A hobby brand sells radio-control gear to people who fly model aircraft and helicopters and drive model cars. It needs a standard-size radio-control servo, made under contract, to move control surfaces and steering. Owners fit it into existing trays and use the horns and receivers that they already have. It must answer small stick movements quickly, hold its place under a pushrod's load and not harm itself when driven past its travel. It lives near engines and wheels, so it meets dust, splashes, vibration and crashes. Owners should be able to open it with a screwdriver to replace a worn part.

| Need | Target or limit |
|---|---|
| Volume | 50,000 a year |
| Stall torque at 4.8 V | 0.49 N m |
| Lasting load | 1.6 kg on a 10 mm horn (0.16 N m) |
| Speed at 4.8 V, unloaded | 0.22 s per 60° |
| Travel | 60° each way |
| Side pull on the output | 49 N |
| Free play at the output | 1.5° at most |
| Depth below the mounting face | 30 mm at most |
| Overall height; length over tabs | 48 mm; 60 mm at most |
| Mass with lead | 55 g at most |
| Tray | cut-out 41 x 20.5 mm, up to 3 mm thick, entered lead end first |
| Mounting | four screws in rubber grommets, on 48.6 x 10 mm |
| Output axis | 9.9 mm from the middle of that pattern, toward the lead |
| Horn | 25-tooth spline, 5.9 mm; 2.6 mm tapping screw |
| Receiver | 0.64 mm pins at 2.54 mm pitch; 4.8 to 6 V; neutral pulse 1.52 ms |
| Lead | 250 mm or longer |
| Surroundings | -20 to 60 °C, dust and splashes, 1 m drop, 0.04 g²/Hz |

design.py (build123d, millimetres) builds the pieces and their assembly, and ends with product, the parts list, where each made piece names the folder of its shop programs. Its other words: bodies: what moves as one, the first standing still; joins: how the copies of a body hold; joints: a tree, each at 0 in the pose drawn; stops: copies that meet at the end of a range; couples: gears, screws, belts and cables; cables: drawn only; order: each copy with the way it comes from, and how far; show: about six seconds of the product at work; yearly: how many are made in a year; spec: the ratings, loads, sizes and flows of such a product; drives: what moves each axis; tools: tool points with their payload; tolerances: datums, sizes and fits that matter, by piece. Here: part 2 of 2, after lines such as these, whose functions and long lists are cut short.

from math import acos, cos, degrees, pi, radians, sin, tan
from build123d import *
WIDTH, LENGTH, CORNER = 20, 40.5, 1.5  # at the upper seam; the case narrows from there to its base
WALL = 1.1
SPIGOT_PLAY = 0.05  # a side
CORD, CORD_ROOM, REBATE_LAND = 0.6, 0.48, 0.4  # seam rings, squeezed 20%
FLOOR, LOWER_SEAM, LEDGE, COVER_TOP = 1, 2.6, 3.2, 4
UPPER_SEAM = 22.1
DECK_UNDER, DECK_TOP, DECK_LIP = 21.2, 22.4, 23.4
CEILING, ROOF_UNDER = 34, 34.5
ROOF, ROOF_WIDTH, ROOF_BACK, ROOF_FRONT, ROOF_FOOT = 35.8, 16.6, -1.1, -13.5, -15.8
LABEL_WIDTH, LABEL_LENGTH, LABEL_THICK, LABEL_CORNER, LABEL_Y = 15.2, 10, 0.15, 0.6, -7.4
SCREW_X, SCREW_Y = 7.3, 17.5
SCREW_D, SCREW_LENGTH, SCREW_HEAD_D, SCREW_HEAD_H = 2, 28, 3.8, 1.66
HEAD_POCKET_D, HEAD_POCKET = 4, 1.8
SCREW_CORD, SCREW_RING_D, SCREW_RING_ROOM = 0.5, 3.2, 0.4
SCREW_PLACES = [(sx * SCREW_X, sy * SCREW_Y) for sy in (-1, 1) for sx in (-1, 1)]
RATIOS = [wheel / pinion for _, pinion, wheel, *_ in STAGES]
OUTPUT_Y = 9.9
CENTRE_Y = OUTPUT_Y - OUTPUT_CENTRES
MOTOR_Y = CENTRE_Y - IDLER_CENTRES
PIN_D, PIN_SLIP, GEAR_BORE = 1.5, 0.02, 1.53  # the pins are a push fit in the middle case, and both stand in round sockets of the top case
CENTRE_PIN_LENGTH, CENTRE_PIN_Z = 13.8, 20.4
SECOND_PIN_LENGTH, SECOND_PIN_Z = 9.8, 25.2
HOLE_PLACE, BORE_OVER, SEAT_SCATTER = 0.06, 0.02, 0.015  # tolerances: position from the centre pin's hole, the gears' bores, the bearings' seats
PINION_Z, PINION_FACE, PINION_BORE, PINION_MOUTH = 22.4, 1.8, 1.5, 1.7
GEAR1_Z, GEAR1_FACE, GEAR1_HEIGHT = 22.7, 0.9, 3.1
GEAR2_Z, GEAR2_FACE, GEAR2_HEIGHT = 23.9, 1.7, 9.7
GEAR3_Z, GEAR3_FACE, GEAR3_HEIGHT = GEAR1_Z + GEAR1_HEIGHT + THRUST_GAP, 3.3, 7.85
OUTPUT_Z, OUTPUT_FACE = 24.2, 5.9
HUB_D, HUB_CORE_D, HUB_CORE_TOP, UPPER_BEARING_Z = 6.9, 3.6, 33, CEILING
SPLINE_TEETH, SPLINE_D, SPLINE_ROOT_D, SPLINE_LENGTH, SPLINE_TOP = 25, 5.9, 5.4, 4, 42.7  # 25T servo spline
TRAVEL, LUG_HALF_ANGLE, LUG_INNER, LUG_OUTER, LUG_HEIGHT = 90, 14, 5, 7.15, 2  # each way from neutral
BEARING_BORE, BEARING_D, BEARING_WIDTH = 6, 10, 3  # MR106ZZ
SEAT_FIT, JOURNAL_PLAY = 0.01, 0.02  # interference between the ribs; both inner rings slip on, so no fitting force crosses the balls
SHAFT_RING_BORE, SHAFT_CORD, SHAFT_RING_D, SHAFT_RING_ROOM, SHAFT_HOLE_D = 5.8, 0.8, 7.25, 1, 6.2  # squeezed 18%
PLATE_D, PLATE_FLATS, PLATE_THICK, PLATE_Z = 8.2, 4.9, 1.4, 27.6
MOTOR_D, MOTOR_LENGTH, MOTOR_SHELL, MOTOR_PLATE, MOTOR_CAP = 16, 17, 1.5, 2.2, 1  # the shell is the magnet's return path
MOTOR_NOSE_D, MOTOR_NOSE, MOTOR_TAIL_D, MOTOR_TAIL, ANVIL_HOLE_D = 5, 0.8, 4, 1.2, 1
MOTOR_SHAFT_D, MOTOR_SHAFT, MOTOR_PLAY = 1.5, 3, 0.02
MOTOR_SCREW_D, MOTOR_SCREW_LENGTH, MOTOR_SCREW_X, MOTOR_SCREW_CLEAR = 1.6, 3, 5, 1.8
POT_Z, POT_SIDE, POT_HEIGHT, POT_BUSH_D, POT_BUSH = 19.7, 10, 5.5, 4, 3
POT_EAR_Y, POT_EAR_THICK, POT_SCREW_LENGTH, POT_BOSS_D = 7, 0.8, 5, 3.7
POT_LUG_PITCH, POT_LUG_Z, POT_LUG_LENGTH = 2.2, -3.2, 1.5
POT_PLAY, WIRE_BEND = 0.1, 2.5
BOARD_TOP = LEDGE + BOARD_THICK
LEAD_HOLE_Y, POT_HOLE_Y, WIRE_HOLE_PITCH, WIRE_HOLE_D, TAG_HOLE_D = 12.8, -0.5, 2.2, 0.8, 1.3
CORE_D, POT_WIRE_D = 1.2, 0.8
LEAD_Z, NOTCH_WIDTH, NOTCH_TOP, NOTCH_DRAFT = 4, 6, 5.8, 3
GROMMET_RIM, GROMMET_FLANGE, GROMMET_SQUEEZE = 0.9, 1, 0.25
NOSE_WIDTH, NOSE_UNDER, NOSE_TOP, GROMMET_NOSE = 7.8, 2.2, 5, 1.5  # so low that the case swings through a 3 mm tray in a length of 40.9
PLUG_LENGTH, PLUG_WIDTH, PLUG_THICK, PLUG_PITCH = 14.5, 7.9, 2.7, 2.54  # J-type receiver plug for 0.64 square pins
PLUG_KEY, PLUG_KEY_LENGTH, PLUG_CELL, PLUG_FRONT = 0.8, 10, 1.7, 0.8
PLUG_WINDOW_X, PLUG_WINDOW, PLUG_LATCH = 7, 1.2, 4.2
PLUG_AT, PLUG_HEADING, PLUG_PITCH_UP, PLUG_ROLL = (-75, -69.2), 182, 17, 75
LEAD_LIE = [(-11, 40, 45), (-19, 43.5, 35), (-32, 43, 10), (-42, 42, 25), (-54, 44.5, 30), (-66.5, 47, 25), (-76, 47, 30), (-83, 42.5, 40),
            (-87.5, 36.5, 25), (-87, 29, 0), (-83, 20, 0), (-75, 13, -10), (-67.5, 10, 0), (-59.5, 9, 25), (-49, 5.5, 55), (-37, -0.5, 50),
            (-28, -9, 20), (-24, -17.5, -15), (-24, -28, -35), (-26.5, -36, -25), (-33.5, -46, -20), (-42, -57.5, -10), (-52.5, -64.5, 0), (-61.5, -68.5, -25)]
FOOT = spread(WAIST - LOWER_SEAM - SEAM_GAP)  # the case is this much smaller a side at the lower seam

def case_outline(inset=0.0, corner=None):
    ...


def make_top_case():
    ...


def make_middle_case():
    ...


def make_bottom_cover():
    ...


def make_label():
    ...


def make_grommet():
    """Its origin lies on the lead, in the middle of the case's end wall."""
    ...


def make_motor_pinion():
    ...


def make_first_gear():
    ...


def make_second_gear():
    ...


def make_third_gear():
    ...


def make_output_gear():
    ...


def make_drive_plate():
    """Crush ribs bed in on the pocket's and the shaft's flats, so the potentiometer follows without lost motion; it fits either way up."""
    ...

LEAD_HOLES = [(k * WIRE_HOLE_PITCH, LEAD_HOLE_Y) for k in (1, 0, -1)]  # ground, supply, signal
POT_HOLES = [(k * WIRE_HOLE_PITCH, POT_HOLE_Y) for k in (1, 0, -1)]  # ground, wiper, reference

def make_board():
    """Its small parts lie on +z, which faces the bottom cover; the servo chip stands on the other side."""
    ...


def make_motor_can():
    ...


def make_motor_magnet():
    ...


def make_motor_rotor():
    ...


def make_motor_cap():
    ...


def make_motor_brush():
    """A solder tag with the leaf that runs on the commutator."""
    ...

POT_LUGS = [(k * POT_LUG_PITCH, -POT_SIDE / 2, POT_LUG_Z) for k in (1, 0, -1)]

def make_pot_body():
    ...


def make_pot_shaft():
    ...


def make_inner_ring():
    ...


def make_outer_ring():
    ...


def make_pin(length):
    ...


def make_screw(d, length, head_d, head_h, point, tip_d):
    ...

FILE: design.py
def make_case_screw():
    return make_screw(SCREW_D, SCREW_LENGTH, SCREW_HEAD_D, SCREW_HEAD_H, 1.6, 0.4)


def make_pot_screw():
    """Blunt, so that the low boss takes two diameters of thread."""
    return make_screw(SCREW_D, POT_SCREW_LENGTH, SCREW_HEAD_D, SCREW_HEAD_H, 0.2, 1.6)


def make_motor_screw():
    return make_screw(MOTOR_SCREW_D, MOTOR_SCREW_LENGTH, 3.2, 1.3, 0.2, 1.2)


def make_o_ring(bore, cord):
    with BuildPart() as ring:
        Torus((bore + cord) / 2, cord / 2)
    return ring.part


def make_seam_ring(inset):
    """A round O-ring as it lies, stretched round a spigot."""
    with BuildSketch() as path:
        case_outline(WALL + SPIGOT_PLAY + inset - CORD / 2, CORNER / 2 - 0.15 + CORD / 2)
    loop = path.wire()
    with BuildPart() as ring:
        with BuildSketch(Plane(loop @ 0, z_dir=loop % 0)):
            Circle(CORD / 2)
        sweep(path=loop)
    return ring.part


PLUG_CELLS = [k * PLUG_PITCH for k in (-1, 0, 1)]  # ground, supply, signal


def make_plug_housing():
    """The lead enters at x = 0; the latches lie on +z."""
    with BuildPart() as housing:
        Box(PLUG_LENGTH, PLUG_WIDTH, PLUG_THICK, align=(Align.MIN, Align.CENTER, Align.CENTER))
        chamfer(housing.edges().filter_by(Axis.X), 0.2)
        with Locations((PLUG_LENGTH, PLUG_WIDTH / 2 - 0.3, -PLUG_THICK / 2)):  # polarising rib on the signal side
            Box(PLUG_KEY_LENGTH, PLUG_KEY + 0.3, PLUG_KEY, align=(Align.MAX, Align.MIN, Align.MIN))
        with Locations([(0, y, 0) for y in PLUG_CELLS]):
            Box(PLUG_LENGTH - PLUG_FRONT, PLUG_CELL, PLUG_CELL, align=(Align.MIN, Align.CENTER, Align.CENTER), mode=Mode.SUBTRACT)
            Box(PLUG_LENGTH, 1, 1, align=(Align.MIN, Align.CENTER, Align.CENTER), mode=Mode.SUBTRACT)
        with BuildSketch():  # a window and a latch tongue over each contact
            with Locations([(PLUG_WINDOW_X, y) for y in PLUG_CELLS]):
                Rectangle(PLUG_WINDOW, PLUG_CELL, align=(Align.MIN, Align.CENTER))
                with Locations([(0, side * (PLUG_CELL - 0.25) / 2) for side in (-1, 1)]):
                    Rectangle(PLUG_LATCH, 0.25, align=(Align.MAX, Align.CENTER))
        extrude(amount=PLUG_THICK, mode=Mode.SUBTRACT)
    return housing.part


def make_plug_contact():
    front = PLUG_LENGTH - PLUG_FRONT
    along = (Align.MAX, Align.CENTER, Align.CENTER)
    with BuildPart() as contact:
        with Locations((front, 0, 0)):
            Box(front - 1, PLUG_CELL, PLUG_CELL, align=along)
            Box(front - PLUG_WINDOW_X, 0.64, 0.64, align=along, mode=Mode.SUBTRACT)  # socket
        with BuildSketch(Plane.YZ):  # crimp barrel
            Circle(CORE_D / 2 + 0.02)
        extrude(amount=PLUG_WINDOW_X - 2, mode=Mode.SUBTRACT)
    return contact.part


# ---------------------------------------------------------------- places
PLUG_Z = (PLUG_WIDTH * sin(radians(PLUG_ROLL)) + (PLUG_THICK - 0.4) * cos(radians(PLUG_ROLL))) / 2 * cos(radians(PLUG_PITCH_UP))
PLUG_PLACE = Pos(*PLUG_AT, PLUG_Z) * Rot(0, 0, PLUG_HEADING) * Rot(0, -PLUG_PITCH_UP, 0) * Rot(-PLUG_ROLL, 0, 0)
MOTOR_PLACE = Location((0, MOTOR_Y, DECK_UNDER))
POT_PLACE = Location((0, OUTPUT_Y, POT_Z))
GROMMET_Y = LENGTH / 2 - FOOT - WALL / 2


def waypoint(point, direction):
    return ["case", [round(v, 2) for v in point], [round(v, 3) for v in Vector(direction).normalized()]]


def lead_core(k):
    """The way of one core, from the board to the plug: 0 ground, 1 supply, 2 signal."""
    side = 1 - k
    nose = GROMMET_Y + WALL / 2 + GROMMET_NOSE
    way = [waypoint((*LEAD_HOLES[k], BOARD_TOP + 0.7 * CORE_D), (0, 1, 0)),  # its bared end is turned down into the hole
           waypoint((side * CORE_D, GROMMET_Y - WALL / 2 - GROMMET_FLANGE, LEAD_Z), (0, 1, 0)),
           waypoint((side * CORE_D, nose, LEAD_Z), (0, 1, 0))]
    plug = Plane(PLUG_PLACE)
    middle = [Vector(0, nose, LEAD_Z), Vector(-2.5, 30.5, 3.4), *(Vector(x, y, CORE_D * (0.55 + cos(radians(lean)))) for x, y, lean in LEAD_LIE), Vector(-68, -70.2, 2.6), plug.origin]
    for before, here, after, lean in zip(middle, middle[1:], middle[2:], [70, *(row[2] for row in LEAD_LIE), -10]):
        heading = (after - here).normalized() + (here - before).normalized()
        right = heading.cross(Vector(0, 0, 1)).normalized()
        way.append(waypoint(here + (right * sin(radians(lean)) + Vector(0, 0, cos(radians(lean)))) * side * CORE_D, heading))
    return way + [waypoint(plug.from_local_coords((x, PLUG_CELLS[k], 0)), plug.x_dir) for x in (0, 3)]


def pot_wire(k):
    """Folded in an S under the potentiometer. Drawn out, it stands 25 beyond the case's rim, where it is soldered into the board."""
    (x, y, z), (hole_x, hole_y) = POT_LUGS[k], POT_HOLES[k]
    y, z, low, far = OUTPUT_Y + y - POT_LUG_LENGTH, POT_Z + z, BOARD_TOP + WIRE_BEND, LEAD_HOLE_Y
    middle = (z + low) / 2
    return [waypoint((x, y, z), (0, -1, 0)), waypoint((x, y - WIRE_BEND, (z + middle) / 2), (0, 0, -1)), waypoint((x, y, middle), (0, 1, 0)),
            waypoint((x, far, middle), (0, 1, 0)), waypoint((x, far + WIRE_BEND, (middle + low) / 2), (0, 0, -1)), waypoint((x, far, low), (0, -1, 0)),
            waypoint((hole_x, hole_y + WIRE_BEND, low), (0, -1, 0)), waypoint((hole_x, hole_y, BOARD_TOP), (0, 0, -1))]


if __name__ == "__main__":
    inner_ring, outer_ring = make_inner_ring(), make_outer_ring()
    case_screw, screw_ring, motor_screw = make_case_screw(), make_o_ring(SCREW_D, SCREW_CORD), make_motor_screw()
    brush, contact = make_motor_brush(), make_plug_contact()
    assembly = Compound(children=[
        Location((0, 0, 0)) * make_middle_case(),  # Middle case-1
        Location((0, 0, 0)) * make_top_case(),  # Top case-1
        Location((0, 0, 0)) * make_bottom_cover(),  # Bottom cover-1
        Location((0, LABEL_Y, ROOF - LABEL_THICK)) * make_label(),  # Label-1
        Location((0, GROMMET_Y, LEAD_Z)) * make_grommet(),  # Grommet-1
        Location((0, OUTPUT_Y, OUTPUT_Z)) * make_output_gear(),  # Output gear-1
        Location((0, OUTPUT_Y, PLATE_Z)) * make_drive_plate(),  # Drive plate-1
        Location((0, CENTRE_Y, GEAR3_Z)) * make_third_gear(),  # Third gear-1
        Location((0, MOTOR_Y, GEAR2_Z)) * make_second_gear(),  # Second gear-1
        Location((0, CENTRE_Y, GEAR1_Z)) * make_first_gear(),  # First gear-1
        Location((0, MOTOR_Y, PINION_Z)) * make_motor_pinion(),  # Motor pinion-1
        Location((0, CENTRE_Y, CENTRE_PIN_Z)) * make_pin(CENTRE_PIN_LENGTH),  # Centre pin-1
        Location((0, MOTOR_Y, SECOND_PIN_Z)) * make_pin(SECOND_PIN_LENGTH),  # Second pin-1
        *[Location((0, OUTPUT_Y, z)) * inner_ring for z in (OUTPUT_Z, UPPER_BEARING_Z)],  # Bearing inner ring
        *[Location((0, OUTPUT_Y, z)) * outer_ring for z in (OUTPUT_Z, UPPER_BEARING_Z)],  # Bearing outer ring
        MOTOR_PLACE * make_motor_can(),  # Motor can-1
        MOTOR_PLACE * make_motor_magnet(),  # Motor magnet-1
        MOTOR_PLACE * make_motor_rotor(),  # Motor rotor-1
        MOTOR_PLACE * make_motor_cap(),  # Motor end cap-1
        *[MOTOR_PLACE * Rot(0, 0, turn) * brush for turn in (0, 180)],  # Motor brush terminal
        *[Location((side * MOTOR_SCREW_X, MOTOR_Y, DECK_TOP)) * motor_screw for side in (-1, 1)],  # Motor screw, thread lock
        POT_PLACE * make_pot_body(),  # Potentiometer-1
        POT_PLACE * make_pot_shaft(),  # Potentiometer shaft-1
        Location((0, OUTPUT_Y + POT_EAR_Y, POT_Z - POT_EAR_THICK), (180, 0, 0)) * make_pot_screw(),  # Potentiometer screw-1
        Location((0, 0, BOARD_TOP), (0, 180, 0)) * make_board(),  # Amplifier board-1
        Location((0, 0, UPPER_SEAM + CORD_ROOM / 2)) * make_seam_ring(0),  # Upper seam O-ring-1
        Location((0, 0, LOWER_SEAM + CORD_ROOM / 2)) * make_seam_ring(FOOT),  # Lower seam O-ring-1
        Location((0, OUTPUT_Y, UPPER_BEARING_Z + BEARING_WIDTH + SHAFT_RING_ROOM - SHAFT_CORD / 2)) * make_o_ring(SHAFT_RING_BORE, SHAFT_CORD),  # Shaft O-ring-1
        *[Location((x, y, HEAD_POCKET + SCREW_RING_ROOM / 2)) * screw_ring for x, y in SCREW_PLACES],  # Screw O-ring
        *[Location((x, y, HEAD_POCKET), (180, 0, 0)) * case_screw for x, y in SCREW_PLACES],  # Case screw
        PLUG_PLACE * make_plug_housing(),  # Plug-1
        *[PLUG_PLACE * Pos(0, y, 0) * contact for y in PLUG_CELLS],  # Plug contact
    ])

MOTOR = "coreless DC motor 16 x 17, bonded NdFeB magnet Br 0.6 T, knurled shaft 1.5, 4.8 V, 13000 rpm, stall 2.4 mN m at 0.75 A"
POT = "servo potentiometer 10 mm, 5k linear, 220 deg, flatted shaft 3"
BEARING = "ball bearing MR106ZZ 6 x 10 x 3"
PLUG = "servo plug, J type, 3 crimp contacts, 2.54 mm pitch, 3 A"
CASE_FINISH = "#2b2d36 plastic"
UP, DOWN = [0, 0, 1], [0, 0, -1]


def copies(name, count):
    return [f"{name}-{k + 1}" for k in range(count)]


def hinge(name, y, z, **more):
    return {"name": name, "type": "hinge", "on": "case", "moves": name, "at": [0, y, z], "axis": UP, **more}


product = {
    "name": "Standard-size coreless RC servo",
    "yearly": 50000,
    "pieces": {
        "Top case": {"folder": "top_case", "material": "PBT-GF30", "finish": CASE_FINISH},
        "Middle case": {"folder": "middle_case", "material": "PBT-GF30", "finish": CASE_FINISH},
        "Bottom cover": {"folder": "bottom_cover", "material": "PBT-GF30", "finish": CASE_FINISH},
        "Label": {"folder": "label", "material": "PET", "finish": "#b9b198 plastic"},
        "Grommet": {"folder": "grommet", "material": "rubber NBR", "finish": "black rubber"},
        "Output gear": {"folder": "output_gear", "material": "PA6-GF30", "finish": "#d9d7cf plastic"},
        "Drive plate": {"folder": "drive_plate", "material": "acetal (POM)", "finish": "black plastic"},
        "Third gear": {"folder": "third_gear", "material": "acetal (POM)", "finish": "white plastic"},
        "Second gear": {"folder": "second_gear", "material": "acetal (POM)", "finish": "#d9d7cf plastic"},
        "First gear": {"folder": "first_gear", "material": "acetal (POM)", "finish": "white plastic"},
        "Motor pinion": {"folder": "motor_pinion", "material": "brass C360", "finish": "brass"},
        "Amplifier board": {"folder": "amplifier_board", "material": "FR4", "finish": "green plastic"},
        "Centre pin": {"bought": "hardened and ground pin 1.5 x 13.8, flat ends, DIN 5402-3 G2", "material": "hardened steel", "finish": "steel"},
        "Second pin": {"bought": "hardened and ground pin 1.5 x 9.8, flat ends, DIN 5402-3 G2", "material": "hardened steel", "finish": "steel"},
        "Bearing inner ring": {"bought": BEARING, "material": "bearing steel 100Cr6", "finish": "steel", "grams": 0.25},
        "Bearing outer ring": {"bought": BEARING, "material": "bearing steel 100Cr6", "finish": "steel", "grams": 0.55},
        "Motor can": {"bought": MOTOR, "material": "steel, nickel plated", "finish": "nickel", "grams": 11.5,
                      "threads": [{"male": False, "d": MOTOR_SCREW_D, "pitch": 0.35, "from": [x, 0, 0], "to": [x, 0, -MOTOR_PLATE]} for x in (-MOTOR_SCREW_X, MOTOR_SCREW_X)]},
        "Motor magnet": {"bought": MOTOR, "material": "bonded NdFeB magnet", "finish": "dark grey paint", "grams": 4.8},
        "Motor rotor": {"bought": MOTOR, "material": "copper coil on a steel shaft", "finish": "copper", "grams": 1.9},
        "Motor end cap": {"bought": MOTOR, "material": "PBT-GF30", "finish": "grey plastic", "grams": 0.3},
        "Motor brush terminal": {"bought": MOTOR, "material": "phosphor bronze", "finish": "brass", "grams": 0.02},
        "Motor screw, thread lock": {"bought": "ISO7045 M1.6x3"},
        "Potentiometer": {"bought": POT, "material": "PBT-GF30", "finish": "black plastic", "grams": 1.3},
        "Potentiometer shaft": {"bought": POT, "material": "brass", "finish": "brass", "grams": 0.8},
        "Potentiometer screw": {"bought": "thread-forming screw for plastics 2 x 5, pan head, blunt end", "material": "steel, zinc plated", "finish": "zinc steel",
                                "threads": [{"male": True, "d": SCREW_D, "pitch": -0.9, "from": [0, 0, 0], "to": [0, 0, -POT_SCREW_LENGTH]}]},
        "Case screw": {"bought": "TAPPING 2x28"},
        "Upper seam O-ring": {"bought": "O-ring 34 x 0.6, NBR 50 Shore A", "material": "rubber NBR", "finish": "black rubber"},
        "Lower seam O-ring": {"bought": "O-ring 34 x 0.6, NBR 50 Shore A", "material": "rubber NBR", "finish": "black rubber"},
        "Shaft O-ring": {"bought": "ORING 5.8x0.8", "material": "rubber NBR"},
        "Screw O-ring": {"bought": "ORING 2x0.5", "material": "rubber NBR"},
        "Plug": {"bought": PLUG, "material": "PBT", "finish": "black plastic", "grams": 0.3},
        "Plug contact": {"bought": PLUG, "material": "phosphor bronze", "finish": "gold", "grams": 0.08},
    },
    "bodies": {
        "case": ["Middle case-1"],
        "output": ["Output gear-1", "Drive plate-1", "Bearing outer ring-1", "Bearing inner ring-2", "Potentiometer shaft-1"],
        "third gear": ["Third gear-1"],
        "second gear": ["Second gear-1"],
        "first gear": ["First gear-1"],
        "rotor": ["Motor rotor-1", "Motor pinion-1"],
    },
    "joins": [
        ["Motor pinion-1", "Motor rotor-1", "press"],
        ["Bearing outer ring-1", "Output gear-1", "press"], ["Bearing outer ring-2", "Top case-1", "press"],
        *[[tag, "Amplifier board-1", "solder"] for tag in copies("Motor brush terminal", 2)],
        ["Drive plate-1", "Output gear-1", "press"], ["Drive plate-1", "Potentiometer shaft-1", "press"],  # lightly, on the plate's ribs
        ["Label-1", "Top case-1", "glue"],  # by its own adhesive
    ],
    "joints": [
        hinge("output", OUTPUT_Y, OUTPUT_Z, range=[-TRAVEL, TRAVEL]),  # stop to stop; a transmitter commands about 60 each way
        hinge("third gear", CENTRE_Y, GEAR3_Z), hinge("second gear", MOTOR_Y, GEAR2_Z), hinge("first gear", CENTRE_Y, GEAR1_Z), hinge("rotor", MOTOR_Y, DECK_UNDER),
    ],
    "stops": [{"joint": "output", "at": end, "between": ["Output gear-1", "Top case-1"]} for end in (-TRAVEL, TRAVEL)],
    "couples": [
        {"follows": "third gear", "drive": "output", "ratio": -RATIOS[3], "between": ["Third gear-1", "Output gear-1"]},
        {"follows": "second gear", "drive": "third gear", "ratio": -RATIOS[2], "between": ["Second gear-1", "Third gear-1"]},
        {"follows": "first gear", "drive": "second gear", "ratio": -RATIOS[1], "between": ["First gear-1", "Second gear-1"]},
        {"follows": "rotor", "drive": "first gear", "ratio": -RATIOS[0], "between": ["Motor pinion-1", "First gear-1"]},
    ],
    # 2.4 mN m, less 3% for lead and bridge, x 272 x 0.94 a stage = 0.49 N m stalled, a third of it lasting
    # 12,400 rpm against the drag of train and seal / 272 = 273 degrees a second
    "drives": [{"joint": "output", "by": ["Motor can-1", "Motor rotor-1"], "rated": 0.16, "peak": 0.49, "speed": 272, "brake": False}],
    "tools": [{"on": "Output gear-1", "at": [0, OUTPUT_Y, SPLINE_TOP], "payload_kg": 1.6}],
    # Supply: the receiver's 4.8 V (6 V at most), 0.75 A stalled and 1.4 A braking, by the plug and the red and black cores (26 AWG) to J1 on the board.
    # Reference: the servo chip's own regulator, 2.5 V, 1 mA, for the potentiometer and the timing network.
    # Motor: bridge Q1 to Q4 (4 A), its two tags soldered into the board at M1.
    # Potentiometer: three wires to RV1 and on to the servo chip U1. Command: the white core to J1 and U1.
    # There is no holding brake, fuse, fan or stop button: without pulses the bridge lets go.
    "cables": [
        *[{"d": CORE_D, "finish": finish, "through": lead_core(k)} for k, finish in enumerate(("black plastic", "#8e1f24 plastic", "white plastic"))],
        *[{"d": POT_WIRE_D, "finish": finish, "through": pot_wire(k)} for k, finish in enumerate(("blue plastic", "yellow plastic", "red plastic"))],
    ],
    "order": [
        {"put": ["Middle case-1"]},
        {"put": ["First gear-1"], "path": [[0, 0, DECK_LIP - DECK_TOP - 0.25], [20, 0, 0]]},
        {"put": ["Centre pin-1", "Second pin-1"], "from": UP, "travel": 16},
        {"group": "motor", "steps": [
            {"put": ["Motor can-1", "Motor magnet-1", "Motor rotor-1", "Motor end cap-1", *copies("Motor brush terminal", 2)]},
            {"put": ["Motor pinion-1"], "from": UP, "travel": 5}]},  # under 200 N, with the shaft's tail on an anvil
        {"put": ["@motor"], "from": DOWN, "travel": 26},
        {"put": copies("Motor screw, thread lock", 2), "from": UP, "travel": 15},
        {"put": ["Potentiometer-1", "Potentiometer shaft-1"], "from": DOWN, "travel": 32},  # its three wires are soldered on first, and hang out of the case
        {"put": ["Potentiometer screw-1"], "from": DOWN, "travel": 26},
        {"put": ["Second gear-1"], "from": UP, "travel": 13},
        {"group": "output", "steps": [
            {"put": ["Output gear-1"]},
            {"put": ["Drive plate-1"], "from": DOWN, "travel": 7},
            {"put": ["Bearing inner ring-1", "Bearing outer ring-1"], "from": DOWN, "travel": 6}]},
        {"put": ["@output"], "from": UP, "travel": 12},  # lug at mid-travel, the potentiometer's flats along the case; the lead-ins turn the shaft the rest
        {"put": ["Third gear-1"], "from": UP, "travel": 18},
        {"put": ["Upper seam O-ring-1"], "from": UP, "travel": 22},
        {"group": "top", "steps": [
            {"put": ["Top case-1"]},
            {"put": ["Shaft O-ring-1"], "from": DOWN, "travel": 18},
            {"put": ["Bearing inner ring-2", "Bearing outer ring-2"], "from": DOWN, "travel": 18}]},
        {"put": ["@top"], "from": UP, "travel": 22},
        {"put": ["Grommet-1"], "from": DOWN, "travel": 10},  # already on the lead, and the lead on the board
        {"put": ["Amplifier board-1"], "from": DOWN, "travel": 12},  # the wires are soldered in outside the case, the motor's tags in place; then neutral is trimmed
        {"group": "cover", "steps": [
            {"put": ["Bottom cover-1"]},
            {"put": ["Lower seam O-ring-1"], "from": UP, "travel": 3},
            {"put": copies("Screw O-ring", 4), "from": DOWN, "travel": 4}]},
        {"put": ["@cover"], "from": DOWN, "travel": 6},
        {"put": copies("Case screw", 4), "from": DOWN, "travel": 32},
        {"put": ["Label-1"], "from": UP, "travel": 10},
        {"put": ["Plug-1", *copies("Plug contact", 3)], "from": UP, "travel": 10},
    ],
    "show": [{"move": {"output": 60}, "seconds": 1}, {"move": {"output": -60}, "seconds": 1.5}, {"move": {"output": 85}, "seconds": 1.5},
             {"move": {"output": -85}, "seconds": 1.5}, {"move": {"output": 0}, "seconds": 0.8}],
    "tolerances": {  # precision mouldings, corrected in the steel; all gear centres count from the centre pin
        "Middle case": {"datums": [[WIDTH / 4, OUTPUT_Y / 3, DECK_UNDER], [PIN_D / 2, CENTRE_Y, DECK_UNDER], [(BEARING_BORE - JOURNAL_PLAY) / 2, OUTPUT_Y, OUTPUT_Z + 1]], "features": [
            {"at": [0, MOTOR_Y, SECOND_PIN_Z + 1], "d": PIN_D, "position": HOLE_PLACE},
            {"at": [0, MOTOR_Y, DECK_UNDER + MOTOR_NOSE], "d": MOTOR_NOSE_D + MOTOR_PLAY, "position": HOLE_PLACE},
            {"at": [0, OUTPUT_Y, OUTPUT_Z + 1], "d": BEARING_BORE - JOURNAL_PLAY, "size": [-SEAT_SCATTER, SEAT_SCATTER], "position": HOLE_PLACE}]},
        "Top case": {"datums": [[SCREW_X + 1.3, SCREW_Y - 1.3, DECK_LIP], [(PIN_D + PIN_SLIP) / 2, CENTRE_Y, CEILING - 1], [0, OUTPUT_Y + (BEARING_D - SEAT_FIT) / 2, UPPER_BEARING_Z + 1.5]], "features": [
            {"at": [0, MOTOR_Y, ROOF_UNDER], "d": PIN_D + PIN_SLIP, "position": HOLE_PLACE},
            {"at": [0, OUTPUT_Y, UPPER_BEARING_Z + 1.5], "d": BEARING_D - SEAT_FIT, "size": [-SEAT_SCATTER, SEAT_SCATTER], "position": HOLE_PLACE}]},
        "Output gear": {"features": [{"at": [0, 0, UPPER_BEARING_Z + 1 - OUTPUT_Z], "d": BEARING_BORE - JOURNAL_PLAY, "size": [-SEAT_SCATTER, SEAT_SCATTER]}]},
        **{name: {"features": [{"at": [0, 0, height - 2.5], "d": GEAR_BORE, "size": [0, BORE_OVER]}]}
           for name, height in (("First gear", GEAR1_HEIGHT), ("Second gear", GEAR2_HEIGHT), ("Third gear", GEAR3_HEIGHT))},
    },
    "spec": {
        "grams": 50,  # with lead and grease, which the pieces leave out
        "volts": 4.8, "celsius": [-20, 60], "use": "vehicle", "drop_mm": 1000, "g2_per_hz": 0.04,  # in model aircraft, helicopters and cars
        "loads": [{"joint": "output", "newton_metres": 0.49},  # stalled, and the pushrod's pull on a 10 mm horn
                  {"on": "Output gear-1", "newtons": 49, "way": [1, 0, 0], "at": [0, OUTPUT_Y, SPLINE_TOP - SPLINE_LENGTH / 2]}],
    },
}
